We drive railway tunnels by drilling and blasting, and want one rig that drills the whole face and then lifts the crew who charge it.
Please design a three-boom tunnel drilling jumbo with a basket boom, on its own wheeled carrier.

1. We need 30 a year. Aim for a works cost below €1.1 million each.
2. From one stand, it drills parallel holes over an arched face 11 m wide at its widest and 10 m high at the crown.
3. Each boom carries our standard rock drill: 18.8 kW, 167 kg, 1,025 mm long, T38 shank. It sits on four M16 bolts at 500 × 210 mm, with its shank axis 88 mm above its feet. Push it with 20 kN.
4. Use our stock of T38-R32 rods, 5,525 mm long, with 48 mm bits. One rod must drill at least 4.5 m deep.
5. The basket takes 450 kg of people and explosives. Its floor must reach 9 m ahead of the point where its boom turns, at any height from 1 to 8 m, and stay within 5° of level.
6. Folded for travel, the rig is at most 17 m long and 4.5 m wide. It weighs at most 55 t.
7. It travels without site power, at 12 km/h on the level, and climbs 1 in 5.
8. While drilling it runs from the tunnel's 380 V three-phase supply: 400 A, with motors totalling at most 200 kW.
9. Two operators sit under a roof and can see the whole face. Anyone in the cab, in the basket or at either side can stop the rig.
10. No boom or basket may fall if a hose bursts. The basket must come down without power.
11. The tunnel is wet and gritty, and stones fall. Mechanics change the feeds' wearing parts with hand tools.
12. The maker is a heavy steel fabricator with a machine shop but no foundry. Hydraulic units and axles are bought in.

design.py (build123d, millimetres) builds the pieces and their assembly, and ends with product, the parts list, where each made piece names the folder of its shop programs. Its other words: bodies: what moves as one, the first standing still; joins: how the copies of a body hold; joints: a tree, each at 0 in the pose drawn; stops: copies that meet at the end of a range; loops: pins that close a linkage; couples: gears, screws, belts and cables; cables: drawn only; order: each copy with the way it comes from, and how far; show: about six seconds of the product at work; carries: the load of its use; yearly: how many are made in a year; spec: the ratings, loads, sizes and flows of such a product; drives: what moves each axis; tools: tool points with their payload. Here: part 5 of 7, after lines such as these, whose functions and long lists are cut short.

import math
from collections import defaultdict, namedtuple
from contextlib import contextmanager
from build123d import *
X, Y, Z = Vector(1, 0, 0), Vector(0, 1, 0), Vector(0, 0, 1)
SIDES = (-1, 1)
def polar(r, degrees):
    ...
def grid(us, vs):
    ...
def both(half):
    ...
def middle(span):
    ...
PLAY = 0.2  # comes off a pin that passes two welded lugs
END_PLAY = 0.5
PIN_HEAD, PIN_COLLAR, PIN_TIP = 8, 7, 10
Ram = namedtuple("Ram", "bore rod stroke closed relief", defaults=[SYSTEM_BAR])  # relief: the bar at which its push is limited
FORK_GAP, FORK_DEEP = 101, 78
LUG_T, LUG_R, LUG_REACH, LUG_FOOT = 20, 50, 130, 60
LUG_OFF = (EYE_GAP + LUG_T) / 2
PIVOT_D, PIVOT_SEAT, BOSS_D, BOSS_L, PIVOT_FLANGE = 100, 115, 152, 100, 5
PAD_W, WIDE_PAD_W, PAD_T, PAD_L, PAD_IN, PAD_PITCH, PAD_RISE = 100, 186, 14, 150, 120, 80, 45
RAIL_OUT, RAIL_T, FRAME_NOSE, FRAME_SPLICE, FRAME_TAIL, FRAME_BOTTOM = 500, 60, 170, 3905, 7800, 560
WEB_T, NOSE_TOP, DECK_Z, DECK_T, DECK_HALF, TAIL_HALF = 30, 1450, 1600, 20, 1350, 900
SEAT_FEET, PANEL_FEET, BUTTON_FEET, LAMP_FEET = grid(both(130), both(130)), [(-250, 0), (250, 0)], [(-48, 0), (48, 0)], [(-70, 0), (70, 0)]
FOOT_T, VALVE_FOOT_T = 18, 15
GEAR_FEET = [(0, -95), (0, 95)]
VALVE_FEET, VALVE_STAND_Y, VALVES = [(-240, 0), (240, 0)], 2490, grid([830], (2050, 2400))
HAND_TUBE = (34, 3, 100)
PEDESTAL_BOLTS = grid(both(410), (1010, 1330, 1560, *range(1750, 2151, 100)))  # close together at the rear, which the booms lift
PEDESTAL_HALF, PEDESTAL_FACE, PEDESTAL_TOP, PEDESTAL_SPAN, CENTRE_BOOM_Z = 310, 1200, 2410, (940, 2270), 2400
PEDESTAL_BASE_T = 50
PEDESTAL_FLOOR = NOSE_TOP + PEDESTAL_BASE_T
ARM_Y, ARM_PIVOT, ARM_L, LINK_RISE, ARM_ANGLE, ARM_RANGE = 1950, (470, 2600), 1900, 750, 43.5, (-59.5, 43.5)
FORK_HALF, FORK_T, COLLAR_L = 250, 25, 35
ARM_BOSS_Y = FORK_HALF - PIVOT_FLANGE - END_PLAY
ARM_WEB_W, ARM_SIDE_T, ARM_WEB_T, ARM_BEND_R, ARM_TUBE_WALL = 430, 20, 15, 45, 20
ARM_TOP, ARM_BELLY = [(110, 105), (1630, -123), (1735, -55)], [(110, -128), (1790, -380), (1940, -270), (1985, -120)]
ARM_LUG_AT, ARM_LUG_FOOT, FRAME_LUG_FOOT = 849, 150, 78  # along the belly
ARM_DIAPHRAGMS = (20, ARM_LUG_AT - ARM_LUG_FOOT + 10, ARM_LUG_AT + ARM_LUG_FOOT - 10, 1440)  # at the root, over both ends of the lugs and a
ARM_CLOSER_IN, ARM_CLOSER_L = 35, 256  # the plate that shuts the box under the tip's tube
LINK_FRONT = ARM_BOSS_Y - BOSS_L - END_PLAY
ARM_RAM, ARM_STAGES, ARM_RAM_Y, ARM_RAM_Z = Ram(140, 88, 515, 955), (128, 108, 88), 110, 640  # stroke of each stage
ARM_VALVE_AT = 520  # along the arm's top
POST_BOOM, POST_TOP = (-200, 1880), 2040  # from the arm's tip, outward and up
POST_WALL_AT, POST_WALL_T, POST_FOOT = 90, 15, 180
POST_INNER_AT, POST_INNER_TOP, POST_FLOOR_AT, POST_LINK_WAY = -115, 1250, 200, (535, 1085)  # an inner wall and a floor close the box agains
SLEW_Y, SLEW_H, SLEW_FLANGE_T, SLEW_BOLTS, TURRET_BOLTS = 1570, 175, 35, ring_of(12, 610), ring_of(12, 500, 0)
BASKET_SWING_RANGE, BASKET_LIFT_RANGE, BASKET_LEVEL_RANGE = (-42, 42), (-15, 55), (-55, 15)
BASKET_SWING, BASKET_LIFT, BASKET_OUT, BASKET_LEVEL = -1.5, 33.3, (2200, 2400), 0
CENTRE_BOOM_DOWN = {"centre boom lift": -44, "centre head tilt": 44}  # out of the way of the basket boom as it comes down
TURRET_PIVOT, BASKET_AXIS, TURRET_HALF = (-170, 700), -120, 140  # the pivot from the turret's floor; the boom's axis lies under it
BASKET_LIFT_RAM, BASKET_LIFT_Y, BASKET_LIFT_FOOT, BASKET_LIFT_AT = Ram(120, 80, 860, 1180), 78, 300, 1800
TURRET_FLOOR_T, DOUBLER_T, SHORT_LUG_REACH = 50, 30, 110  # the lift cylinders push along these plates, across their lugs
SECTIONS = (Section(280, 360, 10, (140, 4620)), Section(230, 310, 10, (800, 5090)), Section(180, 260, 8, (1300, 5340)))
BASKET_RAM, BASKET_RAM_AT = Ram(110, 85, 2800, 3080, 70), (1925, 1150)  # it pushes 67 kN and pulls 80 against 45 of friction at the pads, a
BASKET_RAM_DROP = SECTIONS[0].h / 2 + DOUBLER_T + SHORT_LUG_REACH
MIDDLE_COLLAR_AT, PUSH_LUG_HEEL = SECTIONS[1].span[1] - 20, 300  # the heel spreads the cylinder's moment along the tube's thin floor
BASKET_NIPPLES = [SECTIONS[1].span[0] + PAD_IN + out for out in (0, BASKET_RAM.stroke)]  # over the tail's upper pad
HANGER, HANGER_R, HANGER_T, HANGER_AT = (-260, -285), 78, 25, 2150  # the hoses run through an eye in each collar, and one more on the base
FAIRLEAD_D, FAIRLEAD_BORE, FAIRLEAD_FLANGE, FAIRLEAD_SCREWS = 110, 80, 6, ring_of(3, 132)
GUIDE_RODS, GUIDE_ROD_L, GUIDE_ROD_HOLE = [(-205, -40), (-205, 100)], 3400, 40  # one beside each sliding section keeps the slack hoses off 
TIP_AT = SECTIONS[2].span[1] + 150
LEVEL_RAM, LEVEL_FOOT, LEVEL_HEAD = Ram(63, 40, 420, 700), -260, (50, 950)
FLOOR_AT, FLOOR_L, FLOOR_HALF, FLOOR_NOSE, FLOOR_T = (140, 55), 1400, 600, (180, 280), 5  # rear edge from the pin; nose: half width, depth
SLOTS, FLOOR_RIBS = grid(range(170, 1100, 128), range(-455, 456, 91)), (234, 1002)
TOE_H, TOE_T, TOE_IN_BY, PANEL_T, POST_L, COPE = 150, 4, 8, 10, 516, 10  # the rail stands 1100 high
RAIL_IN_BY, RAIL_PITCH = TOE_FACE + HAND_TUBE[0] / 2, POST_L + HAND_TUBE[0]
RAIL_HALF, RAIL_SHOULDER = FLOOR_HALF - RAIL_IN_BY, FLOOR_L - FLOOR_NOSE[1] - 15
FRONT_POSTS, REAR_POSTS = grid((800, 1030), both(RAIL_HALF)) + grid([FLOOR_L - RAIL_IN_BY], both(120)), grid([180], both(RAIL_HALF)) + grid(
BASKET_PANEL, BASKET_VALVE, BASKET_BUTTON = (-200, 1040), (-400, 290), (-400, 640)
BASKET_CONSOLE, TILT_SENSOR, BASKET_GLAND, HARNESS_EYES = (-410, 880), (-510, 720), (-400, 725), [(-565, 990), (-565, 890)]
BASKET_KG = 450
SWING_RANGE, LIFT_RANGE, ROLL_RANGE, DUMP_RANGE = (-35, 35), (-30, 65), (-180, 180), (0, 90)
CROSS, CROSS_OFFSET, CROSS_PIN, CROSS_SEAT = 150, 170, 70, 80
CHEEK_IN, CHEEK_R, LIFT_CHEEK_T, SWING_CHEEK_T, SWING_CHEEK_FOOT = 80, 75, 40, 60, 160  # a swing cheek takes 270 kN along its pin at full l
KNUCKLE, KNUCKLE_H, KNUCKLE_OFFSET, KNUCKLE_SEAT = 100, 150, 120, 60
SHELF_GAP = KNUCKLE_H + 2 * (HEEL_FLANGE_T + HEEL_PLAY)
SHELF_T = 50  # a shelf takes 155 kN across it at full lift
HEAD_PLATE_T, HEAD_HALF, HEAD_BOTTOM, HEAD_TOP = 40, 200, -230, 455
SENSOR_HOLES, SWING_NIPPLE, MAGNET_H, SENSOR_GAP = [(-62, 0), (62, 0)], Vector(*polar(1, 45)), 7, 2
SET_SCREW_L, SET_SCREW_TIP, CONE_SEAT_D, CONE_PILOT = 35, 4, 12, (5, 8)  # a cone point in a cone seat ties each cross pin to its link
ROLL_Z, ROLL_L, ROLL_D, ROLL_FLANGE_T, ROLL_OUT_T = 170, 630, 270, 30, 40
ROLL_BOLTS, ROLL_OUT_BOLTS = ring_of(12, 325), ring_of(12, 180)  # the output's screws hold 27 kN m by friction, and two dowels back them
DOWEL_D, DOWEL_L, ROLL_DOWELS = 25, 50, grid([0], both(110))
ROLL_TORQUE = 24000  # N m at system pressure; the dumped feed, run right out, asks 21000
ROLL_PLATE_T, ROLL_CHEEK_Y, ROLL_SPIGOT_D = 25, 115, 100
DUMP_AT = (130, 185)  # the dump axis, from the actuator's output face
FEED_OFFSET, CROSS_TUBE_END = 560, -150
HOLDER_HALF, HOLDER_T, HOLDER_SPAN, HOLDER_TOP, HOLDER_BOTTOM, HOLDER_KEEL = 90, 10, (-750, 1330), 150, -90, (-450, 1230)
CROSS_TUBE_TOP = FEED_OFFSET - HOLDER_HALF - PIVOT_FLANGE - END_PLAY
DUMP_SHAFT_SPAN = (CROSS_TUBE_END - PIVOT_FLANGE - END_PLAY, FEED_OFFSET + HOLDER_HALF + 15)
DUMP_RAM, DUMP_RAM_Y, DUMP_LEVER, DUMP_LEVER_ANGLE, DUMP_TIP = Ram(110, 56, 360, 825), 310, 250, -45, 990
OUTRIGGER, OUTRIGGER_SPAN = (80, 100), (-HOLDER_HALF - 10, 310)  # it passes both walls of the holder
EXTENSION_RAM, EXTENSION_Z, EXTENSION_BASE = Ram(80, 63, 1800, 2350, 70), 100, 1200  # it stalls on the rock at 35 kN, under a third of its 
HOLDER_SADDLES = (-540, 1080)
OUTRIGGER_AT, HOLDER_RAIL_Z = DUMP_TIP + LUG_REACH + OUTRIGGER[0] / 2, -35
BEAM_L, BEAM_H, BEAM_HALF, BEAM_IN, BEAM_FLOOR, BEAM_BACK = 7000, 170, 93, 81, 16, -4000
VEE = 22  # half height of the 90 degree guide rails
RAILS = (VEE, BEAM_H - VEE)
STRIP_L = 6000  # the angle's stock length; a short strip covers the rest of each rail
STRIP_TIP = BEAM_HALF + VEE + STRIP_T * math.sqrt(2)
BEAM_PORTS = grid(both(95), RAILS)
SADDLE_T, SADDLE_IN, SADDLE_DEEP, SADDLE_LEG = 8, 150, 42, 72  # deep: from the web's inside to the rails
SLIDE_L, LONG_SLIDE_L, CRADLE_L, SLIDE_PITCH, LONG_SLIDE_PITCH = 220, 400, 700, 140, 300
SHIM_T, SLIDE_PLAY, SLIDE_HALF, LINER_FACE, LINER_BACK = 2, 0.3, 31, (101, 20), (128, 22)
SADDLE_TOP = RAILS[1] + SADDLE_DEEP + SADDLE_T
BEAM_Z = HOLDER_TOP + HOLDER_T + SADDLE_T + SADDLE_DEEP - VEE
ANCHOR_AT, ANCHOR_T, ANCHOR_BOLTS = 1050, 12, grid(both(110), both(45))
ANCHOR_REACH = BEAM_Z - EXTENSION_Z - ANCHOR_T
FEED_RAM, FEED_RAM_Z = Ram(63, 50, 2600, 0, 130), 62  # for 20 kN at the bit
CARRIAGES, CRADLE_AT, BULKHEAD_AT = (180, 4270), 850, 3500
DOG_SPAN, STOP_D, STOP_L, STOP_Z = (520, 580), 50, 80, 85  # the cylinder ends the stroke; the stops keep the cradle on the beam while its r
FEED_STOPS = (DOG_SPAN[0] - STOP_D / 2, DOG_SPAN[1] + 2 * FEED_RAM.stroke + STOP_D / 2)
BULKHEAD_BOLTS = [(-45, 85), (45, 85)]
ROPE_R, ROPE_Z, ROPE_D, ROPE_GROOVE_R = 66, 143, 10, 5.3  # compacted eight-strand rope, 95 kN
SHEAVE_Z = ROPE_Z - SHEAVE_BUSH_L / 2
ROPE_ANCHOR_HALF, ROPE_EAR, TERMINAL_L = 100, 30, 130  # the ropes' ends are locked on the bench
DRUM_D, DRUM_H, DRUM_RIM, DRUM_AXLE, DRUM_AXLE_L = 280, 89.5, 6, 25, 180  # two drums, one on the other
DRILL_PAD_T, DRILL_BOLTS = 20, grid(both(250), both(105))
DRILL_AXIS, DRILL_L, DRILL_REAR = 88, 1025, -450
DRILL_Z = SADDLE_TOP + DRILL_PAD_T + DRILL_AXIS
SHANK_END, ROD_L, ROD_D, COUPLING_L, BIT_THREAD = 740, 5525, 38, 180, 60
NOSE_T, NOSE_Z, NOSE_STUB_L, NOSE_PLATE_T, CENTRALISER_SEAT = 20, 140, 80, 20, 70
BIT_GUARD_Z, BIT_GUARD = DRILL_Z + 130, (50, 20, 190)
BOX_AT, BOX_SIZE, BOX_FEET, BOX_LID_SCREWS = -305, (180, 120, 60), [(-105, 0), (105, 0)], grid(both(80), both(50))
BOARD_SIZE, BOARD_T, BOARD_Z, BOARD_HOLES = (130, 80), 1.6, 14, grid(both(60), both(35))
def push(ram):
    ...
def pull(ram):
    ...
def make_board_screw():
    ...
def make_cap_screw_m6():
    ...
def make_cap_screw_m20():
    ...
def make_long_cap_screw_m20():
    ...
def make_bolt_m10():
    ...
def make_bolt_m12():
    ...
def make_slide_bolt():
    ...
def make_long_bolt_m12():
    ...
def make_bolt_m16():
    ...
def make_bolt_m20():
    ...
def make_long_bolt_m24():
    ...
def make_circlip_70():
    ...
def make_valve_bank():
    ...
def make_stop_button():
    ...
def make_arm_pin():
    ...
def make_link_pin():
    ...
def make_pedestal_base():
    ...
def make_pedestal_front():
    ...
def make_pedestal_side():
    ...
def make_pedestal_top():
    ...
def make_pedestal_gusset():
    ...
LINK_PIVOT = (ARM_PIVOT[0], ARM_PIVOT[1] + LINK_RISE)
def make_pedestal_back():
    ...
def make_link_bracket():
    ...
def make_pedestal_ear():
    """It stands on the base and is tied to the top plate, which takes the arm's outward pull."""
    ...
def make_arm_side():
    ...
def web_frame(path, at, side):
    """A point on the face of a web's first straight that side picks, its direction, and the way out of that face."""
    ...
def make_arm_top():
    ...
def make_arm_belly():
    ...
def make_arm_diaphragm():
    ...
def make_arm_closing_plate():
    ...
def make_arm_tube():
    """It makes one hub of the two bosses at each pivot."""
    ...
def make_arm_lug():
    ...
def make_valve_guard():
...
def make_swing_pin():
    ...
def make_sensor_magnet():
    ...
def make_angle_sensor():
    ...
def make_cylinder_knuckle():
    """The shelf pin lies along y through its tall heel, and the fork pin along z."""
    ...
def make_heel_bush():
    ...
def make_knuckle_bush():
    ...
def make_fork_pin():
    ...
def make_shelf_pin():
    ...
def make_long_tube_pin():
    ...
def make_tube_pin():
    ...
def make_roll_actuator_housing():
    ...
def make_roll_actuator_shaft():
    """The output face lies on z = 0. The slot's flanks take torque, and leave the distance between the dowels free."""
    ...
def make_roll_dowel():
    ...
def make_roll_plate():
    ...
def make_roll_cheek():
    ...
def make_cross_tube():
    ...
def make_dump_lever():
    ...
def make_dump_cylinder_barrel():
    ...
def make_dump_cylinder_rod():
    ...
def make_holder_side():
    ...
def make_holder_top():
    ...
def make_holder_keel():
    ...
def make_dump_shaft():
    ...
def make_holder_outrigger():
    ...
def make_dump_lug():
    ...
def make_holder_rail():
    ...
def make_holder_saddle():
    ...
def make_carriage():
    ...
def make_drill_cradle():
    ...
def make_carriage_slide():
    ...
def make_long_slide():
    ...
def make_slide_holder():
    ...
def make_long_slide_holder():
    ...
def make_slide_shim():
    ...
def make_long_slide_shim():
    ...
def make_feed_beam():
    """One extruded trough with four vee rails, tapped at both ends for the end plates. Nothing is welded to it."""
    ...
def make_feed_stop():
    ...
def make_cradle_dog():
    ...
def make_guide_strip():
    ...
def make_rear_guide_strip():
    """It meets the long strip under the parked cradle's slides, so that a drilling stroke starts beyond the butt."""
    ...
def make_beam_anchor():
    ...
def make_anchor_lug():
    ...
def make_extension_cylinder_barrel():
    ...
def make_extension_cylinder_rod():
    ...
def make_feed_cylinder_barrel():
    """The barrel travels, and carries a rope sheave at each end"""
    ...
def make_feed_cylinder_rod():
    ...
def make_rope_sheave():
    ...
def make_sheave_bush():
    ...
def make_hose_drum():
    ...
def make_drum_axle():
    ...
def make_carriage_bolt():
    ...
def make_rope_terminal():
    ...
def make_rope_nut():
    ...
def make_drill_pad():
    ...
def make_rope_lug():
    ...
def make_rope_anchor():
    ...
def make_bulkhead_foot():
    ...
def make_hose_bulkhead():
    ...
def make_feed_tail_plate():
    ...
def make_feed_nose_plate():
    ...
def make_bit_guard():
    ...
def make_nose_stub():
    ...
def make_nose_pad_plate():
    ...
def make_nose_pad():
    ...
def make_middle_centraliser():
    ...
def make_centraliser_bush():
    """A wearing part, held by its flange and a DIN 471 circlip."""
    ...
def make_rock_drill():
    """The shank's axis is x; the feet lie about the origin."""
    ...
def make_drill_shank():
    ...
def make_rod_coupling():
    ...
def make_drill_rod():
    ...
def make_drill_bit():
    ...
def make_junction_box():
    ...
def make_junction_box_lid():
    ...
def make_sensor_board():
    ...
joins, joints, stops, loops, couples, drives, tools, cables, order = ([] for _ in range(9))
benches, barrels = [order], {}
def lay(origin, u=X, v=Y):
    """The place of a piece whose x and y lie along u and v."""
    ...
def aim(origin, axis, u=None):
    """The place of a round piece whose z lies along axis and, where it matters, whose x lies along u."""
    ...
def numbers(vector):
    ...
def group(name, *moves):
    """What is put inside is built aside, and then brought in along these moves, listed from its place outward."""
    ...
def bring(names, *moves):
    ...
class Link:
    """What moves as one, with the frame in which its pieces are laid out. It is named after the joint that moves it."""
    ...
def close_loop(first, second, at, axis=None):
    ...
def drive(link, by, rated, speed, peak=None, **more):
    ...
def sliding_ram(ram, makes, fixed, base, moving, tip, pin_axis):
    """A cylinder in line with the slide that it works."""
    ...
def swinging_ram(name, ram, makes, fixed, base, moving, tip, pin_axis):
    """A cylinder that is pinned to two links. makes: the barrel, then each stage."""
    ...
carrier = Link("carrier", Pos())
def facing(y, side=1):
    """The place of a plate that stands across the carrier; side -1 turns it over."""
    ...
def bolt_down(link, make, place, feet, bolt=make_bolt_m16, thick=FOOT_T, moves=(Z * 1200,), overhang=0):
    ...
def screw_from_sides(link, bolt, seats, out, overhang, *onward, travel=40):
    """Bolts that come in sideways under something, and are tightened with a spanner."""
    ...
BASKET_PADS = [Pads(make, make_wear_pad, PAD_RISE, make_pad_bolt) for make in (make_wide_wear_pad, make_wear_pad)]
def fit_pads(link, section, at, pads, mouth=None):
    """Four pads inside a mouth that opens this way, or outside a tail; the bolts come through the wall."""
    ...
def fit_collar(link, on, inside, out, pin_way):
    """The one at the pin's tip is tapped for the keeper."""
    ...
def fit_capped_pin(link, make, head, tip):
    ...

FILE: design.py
def build_pedestal():
    with group("pedestal", Z * 2500):
        base = carrier.put(make_pedestal_base, Pos(0, 0, NOSE_TOP + PEDESTAL_BASE_T / 2))
        walls = {side: carrier.put(make_pedestal_side, across(side * (PEDESTAL_HALF - WEB_T / 2)), Z * 300, weld=base) for side in SIDES}
        top = carrier.put(make_pedestal_top, Pos(0, 0, PEDESTAL_TOP - WEB_T / 2), Z * 300, weld=walls.values())
        bracket = carrier.put(make_link_bracket, facing(ARM_Y + LINK_FRONT - FORK_T / 2), Z * 300, weld=top)
        front = carrier.put(make_pedestal_front, facing(PEDESTAL_FACE + WEB_T / 2), Y * -400, weld=[base, top, *walls.values()])
        back = carrier.put(make_pedestal_back, facing(ARM_Y + FORK_HALF + FORK_T / 2), Y * 300, weld=[base, top, *walls.values()])
        for side in SIDES:
            carrier.put(make_pedestal_gusset, across(side * (PEDESTAL_HALF + 8)), X * side * 300, weld=[base, front])
            ear = carrier.put(make_pedestal_ear, facing(ARM_Y - FORK_HALF - FORK_T / 2, side), X * side * 400, weld=[base, top, walls[side]])
            for on, (x, z), y, out in ((ear, ARM_PIVOT, -FORK_HALF, -Y), (back, ARM_PIVOT, FORK_HALF, Y), (bracket, LINK_PIVOT, LINK_FRONT, -Y), (back, LINK_PIVOT, FORK_HALF, Y)):
                fit_collar(carrier, on, (side * x, ARM_Y + y, z), out, -Y)
    screw_from_sides(carrier, make_long_bolt_m24, [(*p, PEDESTAL_FLOOR) for p in PEDESTAL_BOLTS], Z, 600, travel=250)

def build_support(name, side):
    """Laid out with X outward and Y up; aft is the way to the rear."""
    root, aft = carrier.at(lay((side * ARM_PIVOT[0], ARM_Y, ARM_PIVOT[1]), X * side, Z)), Z * -side
    arm = root.hinge(f"{name} support arm", (0, 0, 0), Z, ARM_ANGLE, ARM_RANGE)
    post = arm.hinge(f"{name} post", (ARM_L, 0, 0), Z, -ARM_ANGLE)
    link = root.hinge(f"{name} support link", Y * LINK_RISE + aft * ARM_BOSS_Y, Z, ARM_ANGLE)
    close_loop(link, post, link.point((ARM_L, 0, 0)), Y)
    spot, way, out = web_frame(ARM_BELLY, ARM_LUG_AT, -1)
    tip = spot + out * LUG_REACH
    with group(f"{name} arm", arm.way(X * 500)):
        belly = arm.put(make_arm_belly, Pos())
        for dz, z in grid(both(ARM_RAM_Y), both(LUG_OFF)):
            arm.put(make_arm_lug, lay(tip + Z * (dz + z), out, way), out * 300, weld=belly)
        sides = {way_out: arm.put(make_arm_side, Pos(0, 0, way_out * (ARM_WEB_W + ARM_SIDE_T) / 2), Z * way_out * 100, weld=belly) for way_out in SIDES}
        trough = [belly, *sides.values()]
        diaphragms = [arm.put(make_arm_diaphragm, lay(web_frame(ARM_BELLY, at, 1)[0], -out, Z), out * -300, weld=trough) for at in ARM_DIAPHRAGMS]
        spot, way, inward = web_frame(ARM_BELLY[::-1], ARM_CLOSER_IN, -1)
        closer = arm.put(make_arm_closing_plate, lay(spot, inward, Z), way * -300, weld=trough)
        top = arm.put(make_arm_top, Pos(), Y * 400, weld=[*sides.values(), diaphragms[0], closer])
        bosses = []
        for x in (0, ARM_L):
            with group(f"{name} arm hub at {x}", arm.way(Z * 550)):
                tube = arm.put(make_arm_tube, Pos(X * x))
                bosses += [arm.boss((x, 0, way_out * ARM_BOSS_Y), Z * way_out, Y if x else -X, 150, tube) for way_out in SIDES]
            joins.extend([boss, sides[way_out.Z], "weld"] for boss, _, way_out, _ in bosses[-2:])
        spot, way, out = web_frame(ARM_TOP, ARM_VALVE_AT, 1)
        arm.put(make_valve_guard, lay(spot, way, out), out * 300, weld=top)
        arm.bush(bosses)
        valve = bolt_down(arm, make_valve_bank, lay(spot, way, -Z), VALVE_FEET, make_bolt_m10, VALVE_FOOT_T, (Z * 25, Y * 500))
    ends = [aft * (FORK_HALF + COLLAR_L), aft * -(FORK_HALF + COLLAR_L)]
    fit_capped_pin(root, make_arm_pin, *ends)
    foot = Vector(RAIL_OUT + LUG_REACH - ARM_PIVOT[0], ARM_RAM_Z - ARM_PIVOT[1])
    stages = (make_arm_cylinder_barrel, make_arm_cylinder_first_stage, make_arm_cylinder_second_stage, make_arm_cylinder_rod)
    for end, out in (("front", -aft), ("rear", aft)):
        ram = swinging_ram(f"{name} {end} arm cylinder", ARM_RAM, stages, root, foot + out * ARM_RAM_Y, arm, tip + out * ARM_RAM_Y, Z)
        bring(ram, root.way(Vector(polar(200, -20))), root.way(X * 1200))
        root.pin(foot + out * ARM_RAM_Y, -out)
        arm.pin(tip + out * ARM_RAM_Y, -out)
    drive(arm, ram, 2 * push(Ram(ARM_STAGES[-1] + 8, 0, 0, 0)) * 0.7, 4)
    with group(f"{name} link", link.way(X * 400)):
        bar = link.put(make_support_link, Pos(aft * -BOSS_L / 2))
        link.bush([link.boss((x, 0, 0), aft, Y, 150, bar) for x in (0, ARM_L)])
    fit_capped_pin(root, make_link_pin, Y * LINK_RISE + ends[0], Y * LINK_RISE + aft * (LINK_FRONT - COLLAR_L))
    with group(f"{name} post weldment", post.way(X * 900)):
        wall = post.put(make_post_wall, lay(X * POST_WALL_AT, Y, Z))
        plates = [(post.put(make, Pos(way_out * (FORK_HALF + FORK_T / 2)), way_out * 100, weld=wall), way_out) for make, way_out in ((make_post_front, -aft), (make_post_back, aft))]
        sheets = [sheet for sheet, _ in plates]
        post.put(make_post_web, lay((10, 1000, 0), Vector(*polar(1, 113)), Z), X * -600, weld=sheets)
        lid = post.put(make_post_top, lay((0, POST_TOP - 32.5, 0), X, Z), Y * 100, weld=[wall, *sheets])
        post.put(make_post_handle, Pos(Vector(POST_BOOM[0], POST_TOP - 25) - aft * 200), Y * 100, weld=lid)
        collars = [fit_collar(post, sheet, Y * rise + way_out * FORK_HALF, way_out, -aft) for (sheet, way_out), rise in grid(plates, (0, LINK_RISE))]
        post.put(make_post_spacer, Pos(Y * LINK_RISE + aft * (LINK_FRONT - FORK_HALF) / 2), X * -600, weld=collars[1])
        floor = post.put(make_post_floor, lay(Y * POST_FLOOR_AT, X, Z), X * -600, weld=[wall, *sheets])
        post.put(make_post_inner_wall, lay(X * POST_INNER_AT, Y, aft), X * -600, weld=[floor, *sheets])
    for rise in (0, LINK_RISE):
        fit_capped_pin(post, make_arm_pin, *[end + Y * rise for end in ends])
    return Support(arm, post, valve, aft)


Support = namedtuple("Support", "arm post valve aft")


def fit_eye(link, make, place, on, centre, half):
    """Two cheeks with a bushed boss in each."""
    cheeks = [link.put(make, Pos(0, side * (half - 35), 0) * place, Y * side * 200, weld=on) for side in SIDES]
    link.bush([link.boss(centre + Y * side * half, Y * side, Z, 150, cheek) for side, cheek in zip(SIDES, cheeks)])


def fit_hose_eye(link, make, x, on, move=X * 100):
    eye, face = link.put(make, across(x), move, weld=on), link.at(across(x - HANGER_T / 2) * Pos(*HANGER))
    face.put(make_fairlead, Pos(), Z * -60)
    face.screw(make_cap_screw_m6, [(*p, -FAIRLEAD_FLANGE) for p in FAIRLEAD_SCREWS], -Z)
    return eye


def fit_guide_rod(link, spot, end, on):
    link.put(make_guide_rod, along((end - GUIDE_ROD_L, end), *spot[::-1]), Y * -100, weld=on)


def build_basket(basket):
    deck = basket.at(Pos(FLOOR_AT[0], 0, FLOOR_AT[1] + FLOOR_T))
    with group("basket", basket.way(X * 500)):
        floor = deck.put(make_basket_floor, Pos(0, 0, -FLOOR_T / 2))
        masts = []
        for side in SIDES:
            masts.append(basket.put(make_basket_mast, lay((0, side * (MAST_IN + 7.5), 0), X, Z), (X + Z) * -200, weld=floor))
            fit_collar(basket, masts[-1], Y * side * MAST_IN, Y * side, Y)
            for x in FLOOR_RIBS:
                deck.put(make_floor_rib, lay((x, side * (FLOOR_HALF + MAST_IN + 10) / 2, -FLOOR_T - 20), X, Z), Z * -200, weld=[floor, masts[-1]])
        head = basket.put(make_mast_head, Pos(0, 0, LEVEL_HEAD[1] + ANCHOR_REACH + 7.5), Z * 100, weld=masts)
        for y in both(LUG_OFF):
            basket.put(make_anchor_lug, lay((LEVEL_HEAD[0], y, LEVEL_HEAD[1]), -Z, X), X * -300, weld=head)
        panel = deck.put(make_basket_panel, across(PANEL_T / 2), Z * 800, weld=[floor, *masts])
        toes = {side: deck.put(make_toe_board, lay((0, 0, TOE_H / 2), X, Y * side), Z * 200, weld=[floor, panel]) for side in SIDES}
        for make, spots in ((make_basket_front_rail, FRONT_POSTS), (make_basket_rear_rail, REAR_POSTS)):
            feet = {(x, y): aim((x, y, 0), Z, X if abs(y) == RAIL_HALF else Y) for x, y in spots}
            posts = [deck.put(make_basket_post, foot, Z * 1100, weld=[floor, panel if x == RAIL_IN_BY else toes[math.copysign(1, y)]]) for (x, y), foot in feet.items()]
            knee_rail = deck.put(make, Pos(0, 0, RAIL_PITCH - HAND_TUBE[0] / 2), Z * 600, weld=posts)
            posts = [deck.put(make_upper_basket_post, Pos(0, 0, RAIL_PITCH) * foot, Z * 600, weld=knee_rail) for foot in feet.values()]
            deck.put(make, Pos(0, 0, 2 * RAIL_PITCH - HAND_TUBE[0] / 2), Z * 600, weld=posts)
        bolt_down(deck, make_valve_bank, lay((0, *BASKET_VALVE), Z, Y), VALVE_FEET, make_bolt_m10, VALVE_FOOT_T)
        for make, spot, feet in ((make_stop_button, BASKET_BUTTON, BUTTON_FEET), (make_basket_console, BASKET_CONSOLE, GEAR_FEET)):
            bolt_down(deck, make, lay((PANEL_T, *spot), Y, Z), feet, make_cap_screw_m6, 6, (Z * 300, Y * 600))
        bolt_down(deck, make_inclinometer, lay((0, *TILT_SENSOR), -Y, Z), BUTTON_FEET, make_cap_screw_m6, 6)
    half = MAST_IN + COLLAR_L
    fit_capped_pin(basket, make_basket_pin, Y * -half, Y * half)
    tools.append({"on": floor, "at": numbers(deck.point((FLOOR_L / 2, 0, 0))), "payload_kg": BASKET_KG})
    return deck


def build_basket_boom():
    seat = carrier.at(lay((0, SLEW_Y, PEDESTAL_TOP), -Y, X))
    ring = seat.hinge("basket swing", (0, 0, 0), Z, BASKET_SWING, BASKET_SWING_RANGE)
    turret, pivot = ring.at(Pos(0, 0, SLEW_H + TURRET_FLOOR_T)), Vector(TURRET_PIVOT[0], 0, TURRET_PIVOT[1])
    base = turret.hinge("basket lift", pivot, -Y, BASKET_LIFT, BASKET_LIFT_RANGE, after=CENTRE_BOOM_DOWN).at(Pos(0, 0, BASKET_AXIS))
    second = base.slide("basket telescope 1", (SECTIONS[0].span[1], 0, 0), X, BASKET_OUT[0], (0, BASKET_RAM.stroke))
    fly = second.slide("basket telescope 2", (SECTIONS[1].span[1], 0, 0), X, BASKET_OUT[1], (0, BASKET_RAM.stroke))
    basket = fly.hinge("basket levelling", (TIP_AT, 0, 0), -Y, BASKET_LEVEL, BASKET_LEVEL_RANGE)
    drive(ring, bring([seat.copy(make_slewing_base), ring.copy(make_slewing_ring)], Z * 300, Y * -1000), 28000, 4)
    seat.screw(make_cap_screw_m20, [(*p, SLEW_FLANGE_T) for p in SLEW_BOLTS], Z)
    fork, under = TURRET_HALF + PIVOT_FLANGE + END_PLAY, -BASKET_RAM_DROP
    lift_lugs = [y + dy for y, dy in grid(both(BASKET_LIFT_Y), both(LUG_OFF))]
    with group("turret", Z * 100, Y * -1000):
        floor = turret.put(make_turret_floor, Pos(0, 0, -TURRET_FLOOR_T / 2))
        for y in lift_lugs:
            turret.put(make_short_lug, lay((BASKET_LIFT_FOOT, y, SHORT_LUG_REACH), Z, X), Z * 300, weld=floor)
        for side in SIDES:
            cheek = turret.put(make_turret_cheek, lay((0, side * (fork + FORK_T / 2), 0), X, Z), Y * side * 300, weld=floor)
            fit_collar(turret, cheek, pivot + Y * side * fork, Y * side, Y)
    turret.screw(make_long_cap_screw_m20, TURRET_BOLTS, Z, 100)
    with group("basket boom base", base.way(X * 700)):
        tube = base.put(make_basket_boom_base, along(SECTIONS[0].span))
        fit_hose_eye(base, make_base_collar, SECTIONS[0].span[1] - 20, tube)
        fit_hose_eye(base, make_hose_hanger, HANGER_AT, tube, Y * -100)
        doubler = base.put(make_boom_doubler, Pos(0, 0, -(SECTIONS[0].h + DOUBLER_T) / 2), Z * -100, weld=tube)
        for x, y in grid([BASKET_LIFT_AT], lift_lugs) + grid(BASKET_RAM_AT[:1], both(LUG_OFF)):
            base.put(make_short_lug, lay((x, y, under), -Z, X), Z * -300, weld=doubler)
        heel = base.put(make_heel_plate, across(SECTIONS[0].span[0] - 10), X * -100, weld=tube)
        fit_eye(base, make_heel_cheek, lay((0, 0, 0), X, Z), heel, Z * -BASKET_AXIS, TURRET_HALF)
    fit_capped_pin(turret, make_turret_pin, pivot - Y * (fork + COLLAR_L), pivot + Y * (fork + COLLAR_L))
    top, foot = Vector(BASKET_LIFT_AT, 0, under), Vector(BASKET_LIFT_FOOT, 0, SHORT_LUG_REACH)
    for side, name in zip(SIDES, ("left", "right")):
        beside = Y * side * BASKET_LIFT_Y
        ram = swinging_ram(f"{name} basket cylinder", BASKET_LIFT_RAM, (make_basket_lift_barrel, make_basket_lift_rod), base, top + beside, turret, foot + beside, Y)
        bring(ram, turret.way((70, 0, -60)), turret.way(X * 1000))
        base.pin(top + beside, Y * -side)
        turret.pin(foot + beside, Y * -side)
    drive(base, ram, 2 * push(BASKET_LIFT_RAM) * 0.45, 3, 2 * push(BASKET_LIFT_RAM) * 0.63)  # levers in m: the shortest, and level

    eyes = [[Vector(at + x, 0, z) for x in (0, BASKET_RAM.closed)] for at, z in zip(BASKET_RAM_AT, (under, -PAD_RISE))]
    level_foot = Vector(TIP_AT + LEVEL_FOOT, 0, SECTIONS[2].h / 2 + ANCHOR_REACH)
    with group("basket telescope", base.way(X * 2000)):
        tube = second.put(make_basket_boom_middle, along(SECTIONS[1].span))
        collar = fit_hose_eye(second, make_middle_collar, MIDDLE_COLLAR_AT, tube)
        fit_guide_rod(second, GUIDE_RODS[0], MIDDLE_COLLAR_AT - HANGER_T / 2, collar)
        for y in both(LUG_OFF):
            second.put(make_push_lug, lay(eyes[0][1] + Y * y, -Z, X), Z * -300, weld=[tube, collar])
        fit_pads(second, SECTIONS[1], SECTIONS[1].span[0] + PAD_IN, BASKET_PADS[0])
        ram = bring(sliding_ram(BASKET_RAM, (make_basket_inner_barrel, make_basket_inner_rod), second, eyes[1][0], fly, eyes[1][1], Y), base.way(X * 4200))
        second.plain_pin(eyes[1][0], Y, make_long_tube_pin, SECTIONS[1].w)
        with group("basket fly", base.way(X * 3500)):
            tube = fly.put(make_basket_boom_fly, along(SECTIONS[2].span))
            for y in both(LUG_OFF):
                fly.put(make_anchor_lug, lay(level_foot + Y * y, Z, X), Z * 200, weld=tube)
            end = fly.put(make_tip_plate, across(SECTIONS[2].span[1] + 10), X * 100, weld=tube)
            fit_guide_rod(fly, GUIDE_RODS[1], SECTIONS[2].span[1], end)
            fit_eye(fly, make_tip_cheek, lay((TIP_AT, 0, 0), X, Z), end, X * TIP_AT, BOSS_L)
            fit_pads(fly, SECTIONS[2], SECTIONS[2].span[0] + PAD_IN, BASKET_PADS[1])
        fly.plain_pin(eyes[1][1], Y, make_tube_pin, SECTIONS[2].w)
        fit_pads(second, SECTIONS[1], SECTIONS[1].span[1] - PAD_IN, BASKET_PADS[1], X)
        drive(fly, ram, push(BASKET_RAM), 200, pull(BASKET_RAM))
    fit_pads(base, SECTIONS[0], SECTIONS[0].span[1] - PAD_IN, BASKET_PADS[0], X)
    for x in BASKET_NIPPLES:
        base.nipple((x, 0, SECTIONS[0].h / 2), Z)
    ram = bring(sliding_ram(BASKET_RAM, (make_basket_outer_barrel, make_basket_outer_rod), base, eyes[0][0], second, eyes[0][1], Y), base.way(Z * -400))
    base.pin(eyes[0][0], Y)
    second.pin(eyes[0][1], Y)
    drive(second, ram, push(BASKET_RAM), 200, pull(BASKET_RAM))
    deck = build_basket(basket)
    head = Vector(LEVEL_HEAD[0], 0, LEVEL_HEAD[1])
    ram = swinging_ram("levelling cylinder", LEVEL_RAM, (make_levelling_barrel, make_levelling_rod), basket, head, fly, level_foot, Y)
    bring(ram, fly.way(X * -400))
    basket.pin(head, Y)
    fly.pin(level_foot, Y)
    drive(basket, ram, pull(LEVEL_RAM) * 0.25, 5)
    return BasketBoom(turret, base, second, fly, deck)


BasketBoom = namedtuple("BasketBoom", "turret base second fly deck")


Fork = namedtuple("Fork", "thick cheek bush pin greased_from")
LIFT_FORK = Fork(LIFT_CHEEK_T, make_lift_cheek, make_lift_bush, make_lift_pin, Y)
SWING_FORK = Fork(SWING_CHEEK_T, make_swing_cheek, make_swing_bush, make_swing_pin, SWING_NIPPLE)


def fit_cheeks(link, fork, on, centre, toward, pin_axis):
    """Two cheeks on a plate, for one pin of a cross link."""
    faces = [link.at(aim(Vector(centre) + pin_axis * side * CHEEK_IN, pin_axis * side, toward)) for side in SIDES]
    return [(face, fork, face.put(fork.cheek, Pos(0, 0, fork.thick / 2), X * 300, weld=on)) for face in faces]


def fit_cheek_bushes(cheeks):
    for face, fork, seat in cheeks:
        face.put(fork.bush, aim((0, 0, 0), Z, fork.greased_from), Z * -(fork.thick + 10), X * 200, press=seat)
        face.nipple(fork.greased_from * CHEEK_R + Z * fork.thick / 2, fork.greased_from)


def fit_cross_pin(cross, link, fork, centre, axis, toward, screw_way):
    """The pin turns with the cross link, under a sensor on the cheek. screw_way is in the cross link's frame, the rest in the cheeks'."""
    half = CHEEK_IN + fork.thick
    body, spot, tip_way, seat_way = Link(cross.name, Pos()), link.point(centre), link.way(axis), cross.way(screw_way)
    body.plain_pin(spot, tip_way, fork.pin, 2 * half, make_circlip_70, seat_way)
    body.screw(make_set_screw, [spot + seat_way * ((CROSS_PIN - PLAY - CONE_SEAT_D + SET_SCREW_TIP) / 2 + SET_SCREW_L)], seat_way, 250)
    body.screw(make_sensor_magnet, [spot + tip_way * (half + PIN_TIP)], tip_way, 15, link.way(toward) * 150)
    face = link.at(aim(Vector(centre) + axis * half, axis, toward))
    face.put(make_angle_sensor, Pos(), Z * 25, X * 172)
    face.screw(make_cap_screw_m6, [(*p, 6) for p in SENSOR_HOLES], Z, 130)
    return face


def fit_tripod(name, base, boom, tripod, toward, ram, makes):
    """Two cylinders, each with its rod on a knuckle at the plate and its barrel on a ball at the boom."""
    rams, outward = [], Z * math.copysign(1, tripod.drop)
    for side, letter in zip(SIDES, "AB"):
        pivot, ball = Vector(0, side * tripod.spread, tripod.drop), Vector(tripod.ball[0], side * tripod.ball[1], tripod.ball[2])
        reach = (base.frame.inverse() * Pos(boom.point(ball))).position - pivot
        knuckle = base.hinge(f"{name} knuckle {letter}", pivot, Z, math.degrees(math.atan2(reach.Y, reach.X)))
        with group(knuckle.name, knuckle.way(X * 150)):
            body = knuckle.at(aim((0, 0, 0), Y * side, X))
            block_copy = body.put(make_cylinder_knuckle, Pos())
            for end in SIDES:
                body.put(make_heel_bush, aim(Y * end * KNUCKLE_H / 2, Y * -end), Y * end * 80, press=block_copy)
            body.put(make_knuckle_bush, Pos(KNUCKLE_OFFSET, 0, 0), Z * -120, press=block_copy)
            body.nipple(Z * KNUCKLE / 2, Z)
        base.plain_pin(pivot, -Z, make_shelf_pin, SHELF_GAP + 2 * SHELF_T)
        run = math.hypot(reach.X, reach.Y) - KNUCKLE_OFFSET
        piston = knuckle.hinge(f"{name} rod {letter}", (KNUCKLE_OFFSET, 0, 0), -Y, math.degrees(math.atan2(reach.Z, run)))
        tube = piston.slide(f"{name} barrel {letter}", (ram.closed / 2, 0, 0), X, math.hypot(run, reach.Z) - ram.closed)
        place = lay((ram.closed, 0, 0), -X, X.cross(outward))
        parts = [tube.copy(makes[0], place), piston.copy(makes[1], place), piston.copy(makes[2], place), boom.copy(makes[3], Pos(ball))]
        rams.append(bring(parts, base.way(outward * 200), base.way(X * toward * 600)))
        piston.pin((0, 0, 0), Y * -side * toward, make_fork_pin, FORK_GAP + 2 * LUG_T)
        boom.pin(ball, Y * -side)
        close_loop(tube, boom, boom.point(ball))
        barrels[name, side] = tube.at(place)
    return rams


Slides = namedtuple("Slides", "holder liner shim pitch")
SHORT_SLIDES = Slides(make_slide_holder, make_carriage_slide, make_slide_shim, SLIDE_PITCH)
LONG_SLIDES = Slides(make_long_slide_holder, make_long_slide, make_long_slide_shim, LONG_SLIDE_PITCH)


def fit_slides(link, at, rail, slides, to_web=Z):
    for side in SIDES:
        place = lay((at, 0, rail), Y * side, to_web)
        link.put(slides.holder, place, to_web * -100)
        link.put(slides.liner, place, X * (LONG_SLIDE_L + 200))
        link.put(slides.shim, lay((at, side * (SADDLE_IN - SHIM_T / 2), rail), X, Z), to_web * -100)
        link.screw(make_slide_bolt, [(at + x, side * (SADDLE_IN + SADDLE_T), rail) for x in both(slides.pitch / 2)], Y * side, 45)


def along(span, z=0, y=0):
    """The place of a length of section that lies along X."""
    return lay((middle(span), y, z), Y, Z)


def across(x, z=0):
    return lay((x, 0, z), Y, Z)


def fit_centraliser_bush(link, face):
    bush = link.put(make_centraliser_bush, aim((face, 0, DRILL_Z), X), X * -60)
    link.put(make_circlip_70, aim((face + NOSE_T + END_PLAY, 0, DRILL_Z), X), X * 25, snap=bush)


def fit_rope_ends(link, x, y, open_side):
    for end in SIDES:
        link.put(make_rope_terminal, aim((x + end * ROPE_ANCHOR_HALF, y, ROPE_Z), X * end, Z), X * end * 70, open_side * 100)
        link.put(make_rope_nut, aim((x + end * (ROPE_ANCHOR_HALF - ROPE_EAR), y, ROPE_Z), X * -end, Z), X * -end * 30, open_side * 100)


def fit_junction_box(face):
    face.put(make_junction_box, Pos(), Z * 200)
    face.screw(make_cap_screw_m6, [(*p, 6) for p in BOX_FEET], Z)
    face.put(make_sensor_board, Pos(0, 0, BOARD_Z), Z * 100)
    face.screw(make_board_screw, [(*p, BOARD_Z + BOARD_T) for p in BOARD_HOLES], Z)
    face.put(make_junction_box_lid, Pos(0, 0, BOX_SIZE[2] + 3), Z * 100)
    face.screw(make_cap_screw_m6, [(*p, BOX_SIZE[2] + 6) for p in BOX_LID_SCREWS], Z)

def build_feed(name, holder, pose):
    """Beam, feed cylinder with its rope doubler, rock drill and drill string."""
    inner = -pose.hand
    beam = holder.slide(f"{name} feed extension", (0, 0, BEAM_Z + VEE), X, pose.extension, (0, EXTENSION_RAM.stroke)).at(Pos(BEAM_BACK, 0, BEAM_Z))
    with group(f"{name} beam", beam.way(X * BEAM_L)):
        main = beam.put(make_feed_beam, along((0, BEAM_L)))
        for (side, z), (make, x) in grid(grid(SIDES, RAILS), [(make_guide_strip, BEAM_L - STRIP_L / 2), (make_rear_guide_strip, (BEAM_L - STRIP_L) / 2)]):
            beam.put(make, lay((x, side * STRIP_TIP, z), Vector(0, -side, 1), Vector(0, -side, -1)), Y * side * 60, glue=main)  # laid on sealant, and trapped by the slides and end plates
    eye = Vector(ANCHOR_AT, 0, EXTENSION_Z - BEAM_Z)
    ram = sliding_ram(EXTENSION_RAM, (make_extension_cylinder_barrel, make_extension_cylinder_rod), holder, (EXTENSION_BASE, 0, EXTENSION_Z), beam, eye, Y)
    bring(ram, holder.way(X * -2200))
    holder.plain_pin((EXTENSION_BASE, 0, EXTENSION_Z), Y * inner, make_tube_pin, 2 * HOLDER_HALF)
    with group(f"{name} beam anchor", beam.way(X * -300), beam.way(Z * -200)):
        foot = beam.put(make_beam_anchor, Pos(ANCHOR_AT, 0, -ANCHOR_T / 2))
        for y in both(LUG_OFF):
            beam.put(make_anchor_lug, lay(eye + Y * y, -Z, X), Z * -100, weld=foot)
    beam.screw(make_bolt_m12, [(ANCHOR_AT + u, v, -ANCHOR_T) for u, v in ANCHOR_BOLTS], -Z, 40)
    beam.pin(eye, Y * inner)
    drive(beam, ram, push(EXTENSION_RAM), 150, pull(EXTENSION_RAM))

    cradle = beam.slide(f"{name} drill feed", (CRADLE_AT, 0, RAILS[1]), X, 0, (0, 2 * FEED_RAM.stroke))
    runner = beam.slide(f"{name} feed cylinder", (CARRIAGES[0], 0, FEED_RAM_Z), X)
    with group(f"{name} cradle", beam.way(X * BEAM_L)):
        web = cradle.put(make_drill_cradle, across(CRADLE_AT, RAILS[1]))
        cradle.put(make_drill_pad, Pos(CRADLE_AT, 0, SADDLE_TOP + DRILL_PAD_T / 2), Z * 100, weld=web)
        for x in both(ROPE_ANCHOR_HALF - ROPE_EAR / 2):
            cradle.put(make_rope_lug, lay((CRADLE_AT + x, 0, 0), Y * pose.hand, Z), Z * -100, weld=web)
        dog = cradle.put(make_cradle_dog, lay(Y * pose.hand * (SADDLE_IN + 1.5 * SADDLE_T), X, Z), Z * -100, weld=web)
        fit_rope_ends(cradle, CRADLE_AT, pose.hand * ROPE_R, -Z)
        fit_slides(cradle, CRADLE_AT, RAILS[1], LONG_SLIDES)
    for x, end in zip(FEED_STOPS, (0, 2 * FEED_RAM.stroke)):
        stop = beam.put(make_feed_stop, aim((x, pose.hand * (BEAM_HALF + STOP_L / 2), STOP_Z), Y * pose.hand), Y * pose.hand * 100)
        beam.screw(make_bolt_m16, [(x, pose.hand * BEAM_IN, STOP_Z)], Y * inner, 40, X * -200)
        stops.append({"joint": cradle.name, "at": end, "between": [dog, stop]})
    ram = bring([beam.copy(make_feed_cylinder_rod, Pos(0, 0, FEED_RAM_Z)), runner.copy(make_feed_cylinder_barrel, Pos(0, 0, FEED_RAM_Z))], beam.way(X * BEAM_L))
    for x in CARRIAGES:
        with group(f"{name} sheave at {x}", beam.way(Z * 100)):
            runner.put(make_sheave_bush, Pos(x, 0, SHEAVE_Z), Z * -60, press=runner.put(make_rope_sheave, Pos(x, 0, SHEAVE_Z)))
    for x, end in zip(CARRIAGES, SIDES):
        with group(f"{name} carriage at {x}", beam.way(X * end * 3000)):
            web = runner.put(make_carriage, across(x, RAILS[1]))
            if end > 0:
                runner.put(make_middle_centraliser, lay((x + 70, 0, DRILL_Z), Z, Y), Z * 100, weld=web)
                fit_centraliser_bush(runner, x + 70 - NOSE_T / 2)
            fit_slides(runner, x, RAILS[1], SHORT_SLIDES)
    runner.screw(make_carriage_bolt, [(CARRIAGES[1], 0, SADDLE_TOP)], Z, 200)
    for rise in (0, DRUM_H):
        runner.put(make_hose_drum, Pos(CARRIAGES[0], 0, SADDLE_TOP + END_PLAY + rise), Z * 100)
    runner.screw(make_drum_axle, [(CARRIAGES[0], 0, SADDLE_TOP + DRUM_AXLE_L)], Z, 250)
    beam.put(make_feed_tail_plate, across(-NOSE_T / 2), X * -100)
    beam.screw(make_long_bolt_m12, [(-NOSE_T, *p) for p in BEAM_PORTS], -X)
    beam.screw(make_bolt_m20, [(-NOSE_T, 0, FEED_RAM_Z)], -X)
    with group(f"{name} rope anchor", beam.way(Z * 150)):
        beam.put(make_rope_anchor, lay((BULKHEAD_AT, inner * ROPE_R, 0), X, Z))
        fit_rope_ends(beam, BULKHEAD_AT, inner * ROPE_R, Z)
    with group(f"{name} bulkhead", beam.way(Y * inner * 60)):
        foot = beam.put(make_bulkhead_foot, lay((BULKHEAD_AT, inner * (BEAM_HALF + 5), 0), X, Z))
        beam.put(make_hose_bulkhead, lay((BULKHEAD_AT, 0, 0), Y * inner, Z), Y * inner * 100, weld=foot)
    beam.screw(make_long_bolt_m12, [(BULKHEAD_AT + u, inner * (BEAM_HALF + 10), v) for u, v in BULKHEAD_BOLTS], Y * inner, 60)
    pad_at = BEAM_L + NOSE_T + NOSE_STUB_L
    with group(f"{name} nose", beam.way(X * 200)):
        nose = beam.put(make_feed_nose_plate, across(BEAM_L + NOSE_T / 2))
        beam.put(make_bit_guard, across(BEAM_L + BIT_GUARD[2] / 2, BIT_GUARD_Z + BIT_GUARD[1] / 2), Z * 100, weld=nose)
        stub = beam.put(make_nose_stub, across(pad_at - NOSE_STUB_L / 2, NOSE_Z), X * 100, weld=nose)
        beam.put(make_nose_pad_plate, across(pad_at + NOSE_PLATE_T / 2, NOSE_Z), X * 100, weld=stub)
        fit_centraliser_bush(beam, BEAM_L)
    beam.screw(make_long_bolt_m12, [(BEAM_L + NOSE_T, *p) for p in BEAM_PORTS], X, 60)
    beam.put(make_nose_pad, across(pad_at + NOSE_PLATE_T, NOSE_Z), X * 100)
    couples.append({"follows": runner.name, "drive": cradle.name, "ratio": 0.5, "cable": True})
    drive(cradle, ram, push(FEED_RAM) / 2, 500)

    string = cradle.hinge(f"{name} rod rotation", (CRADLE_AT, 0, DRILL_Z), X)
    drill = bring([cradle.copy(make_rock_drill, Pos(CRADLE_AT, 0, DRILL_Z)), string.copy(make_drill_shank)], beam.way(Z * 300))
    cradle.screw(make_bolt_m16, [(CRADLE_AT + u, v, DRILL_Z - DRILL_AXIS + 18) for u, v in DRILL_BOLTS], Z)
    string.put(make_rod_coupling, aim((SHANK_END, 0, 0), X), X * 200)
    string.put(make_drill_rod, aim((SHANK_END, 0, 0), X), X * (ROD_L + 200))
    bit = string.put(make_drill_bit, aim((SHANK_END + ROD_L, 0, 0), X), X * 250)
    drive(string, drill, 780, 900, brake=False)
    tools.append({"on": bit, "at": numbers(string.point((SHANK_END + ROD_L + 70, 0, 0))), "payload_kg": 0})
    return beam, runner, cradle


def build_holder(name, holder, inner):
    with group(f"{name} holder", holder.way(Y * -inner * 800)):
        top = holder.put(make_holder_top, Pos(0, 0, HOLDER_TOP + HOLDER_T / 2))
        walls = {side: holder.put(make_holder_side, lay((0, side * (HOLDER_HALF - HOLDER_T / 2), 0), X, Z), Z * -300, weld=top) for side in SIDES}
        holder.put(make_dump_shaft, lay((0, inner * (FEED_OFFSET - middle(DUMP_SHAFT_SPAN)), 0), X, Z * -inner), Y * inner * 300, weld=walls.values())
        holder.put(make_holder_keel, Pos(0, 0, HOLDER_BOTTOM - HOLDER_T / 2), Z * -100, weld=walls.values())
        outrigger = holder.put(make_holder_outrigger, lay((OUTRIGGER_AT, inner * middle(OUTRIGGER_SPAN), 0), X, Z), Y * inner * 250, weld=walls.values())
        for y in both(LUG_OFF):
            holder.put(make_dump_lug, lay((DUMP_TIP, inner * (FEED_OFFSET - DUMP_RAM_Y) + y, 0), -X, Z), X * -100, weld=outrigger)
        holder.put(make_holder_rail, lay((0, 0, HOLDER_RAIL_Z), X, Y * inner), Z * -200, weld=[walls[-inner], outrigger])
        for x in HOLDER_SADDLES:
            holder.put(make_holder_saddle, lay((x, 0, BEAM_Z + VEE), Y, -Z), Z * 100, weld=top)
        for x in HOLDER_SADDLES:
            fit_slides(holder, x, BEAM_Z + VEE, LONG_SLIDES, -Z)


def build_wrist(name, head, pose):
    """Roll-over actuator, cross tube, feed holder and dump cylinder."""
    hand, face = pose.hand, LUG_REACH + HEAD_PLATE_T
    roll = head.hinge(f"{name} roll-over", (face + ROLL_L + ROLL_OUT_T, 0, ROLL_Z), X, 0, ROLL_RANGE)
    actuator = bring([head.copy(make_roll_actuator_housing, across(face, ROLL_Z)), roll.copy(make_roll_actuator_shaft, across(0))], head.way(X * 200))
    head.screw(make_cap_screw_m20, [(face + ROLL_FLANGE_T, u, ROLL_Z + v) for u, v in ROLL_BOLTS], X, ROLL_L + 100)
    drive(roll, actuator, ROLL_TORQUE, 15)
    axle = roll.at(Pos(DUMP_AT[0], 0, DUMP_AT[1]))
    lever, mouths = Vector(polar(1, DUMP_LEVER_ANGLE)[0], 0, polar(1, DUMP_LEVER_ANGLE)[1]), ((CROSS_TUBE_END, -hand), (CROSS_TUBE_TOP, hand))
    with group(f"{name} roll bracket", roll.way(X * 400)):
        tube = axle.put(make_cross_tube, aim(Y * hand * (CROSS_TUBE_END + CROSS_TUBE_TOP) / 2, Y))
        bosses = [axle.boss(Y * hand * y, Y * out, Z, 100, tube) for y, out in mouths]
        cheeks = [roll.put(make_roll_cheek, lay(Y * out * ROLL_CHEEK_Y, X, Z), Y * out * 500, weld=seat) for out, seat in ((-hand, bosses[0][0]), (hand, tube))]
        back = roll.put(make_roll_plate, across(ROLL_PLATE_T / 2), X * -100, weld=cheeks)
        for y in both(LUG_OFF):
            axle.put(make_dump_lever, lay(Y * hand * (DUMP_RAM_Y + y), lever, lever.cross(Y)), Y * hand * 300, weld=tube)
        axle.bush(bosses)
        for spot in ROLL_DOWELS:
            roll.put(make_roll_dowel, aim((ROLL_PLATE_T - DOWEL_L, *spot), X), X * -60, press=back)
    roll.screw(make_cap_screw_m20, [(ROLL_PLATE_T, *p) for p in ROLL_OUT_BOLTS], X)
    holder = axle.hinge(f"{name} feed dump", (0, 0, 0), -Y, 0, DUMP_RANGE).at(Pos(0, hand * FEED_OFFSET, 0))
    build_holder(name, holder, -hand)
    holder.cap(Y * hand * (DUMP_SHAFT_SPAN[0] - FEED_OFFSET), Y * -hand, X)
    base, tip = (DUMP_TIP, hand * (DUMP_RAM_Y - FEED_OFFSET), 0), lever * DUMP_LEVER + Y * hand * DUMP_RAM_Y
    ram = swinging_ram(f"{name} dump", DUMP_RAM, (make_dump_cylinder_barrel, make_dump_cylinder_rod), holder, base, axle, tip, Y)
    bring(ram, axle.way(Z * -300))
    holder.pin(base, Y * hand)
    axle.pin(tip, Y * hand)
    drive(holder, ram, pull(DUMP_RAM) * 0.148, 8, push(DUMP_RAM) * 0.21)  # levers in m: the shortest, and with the feed level
    return roll, holder
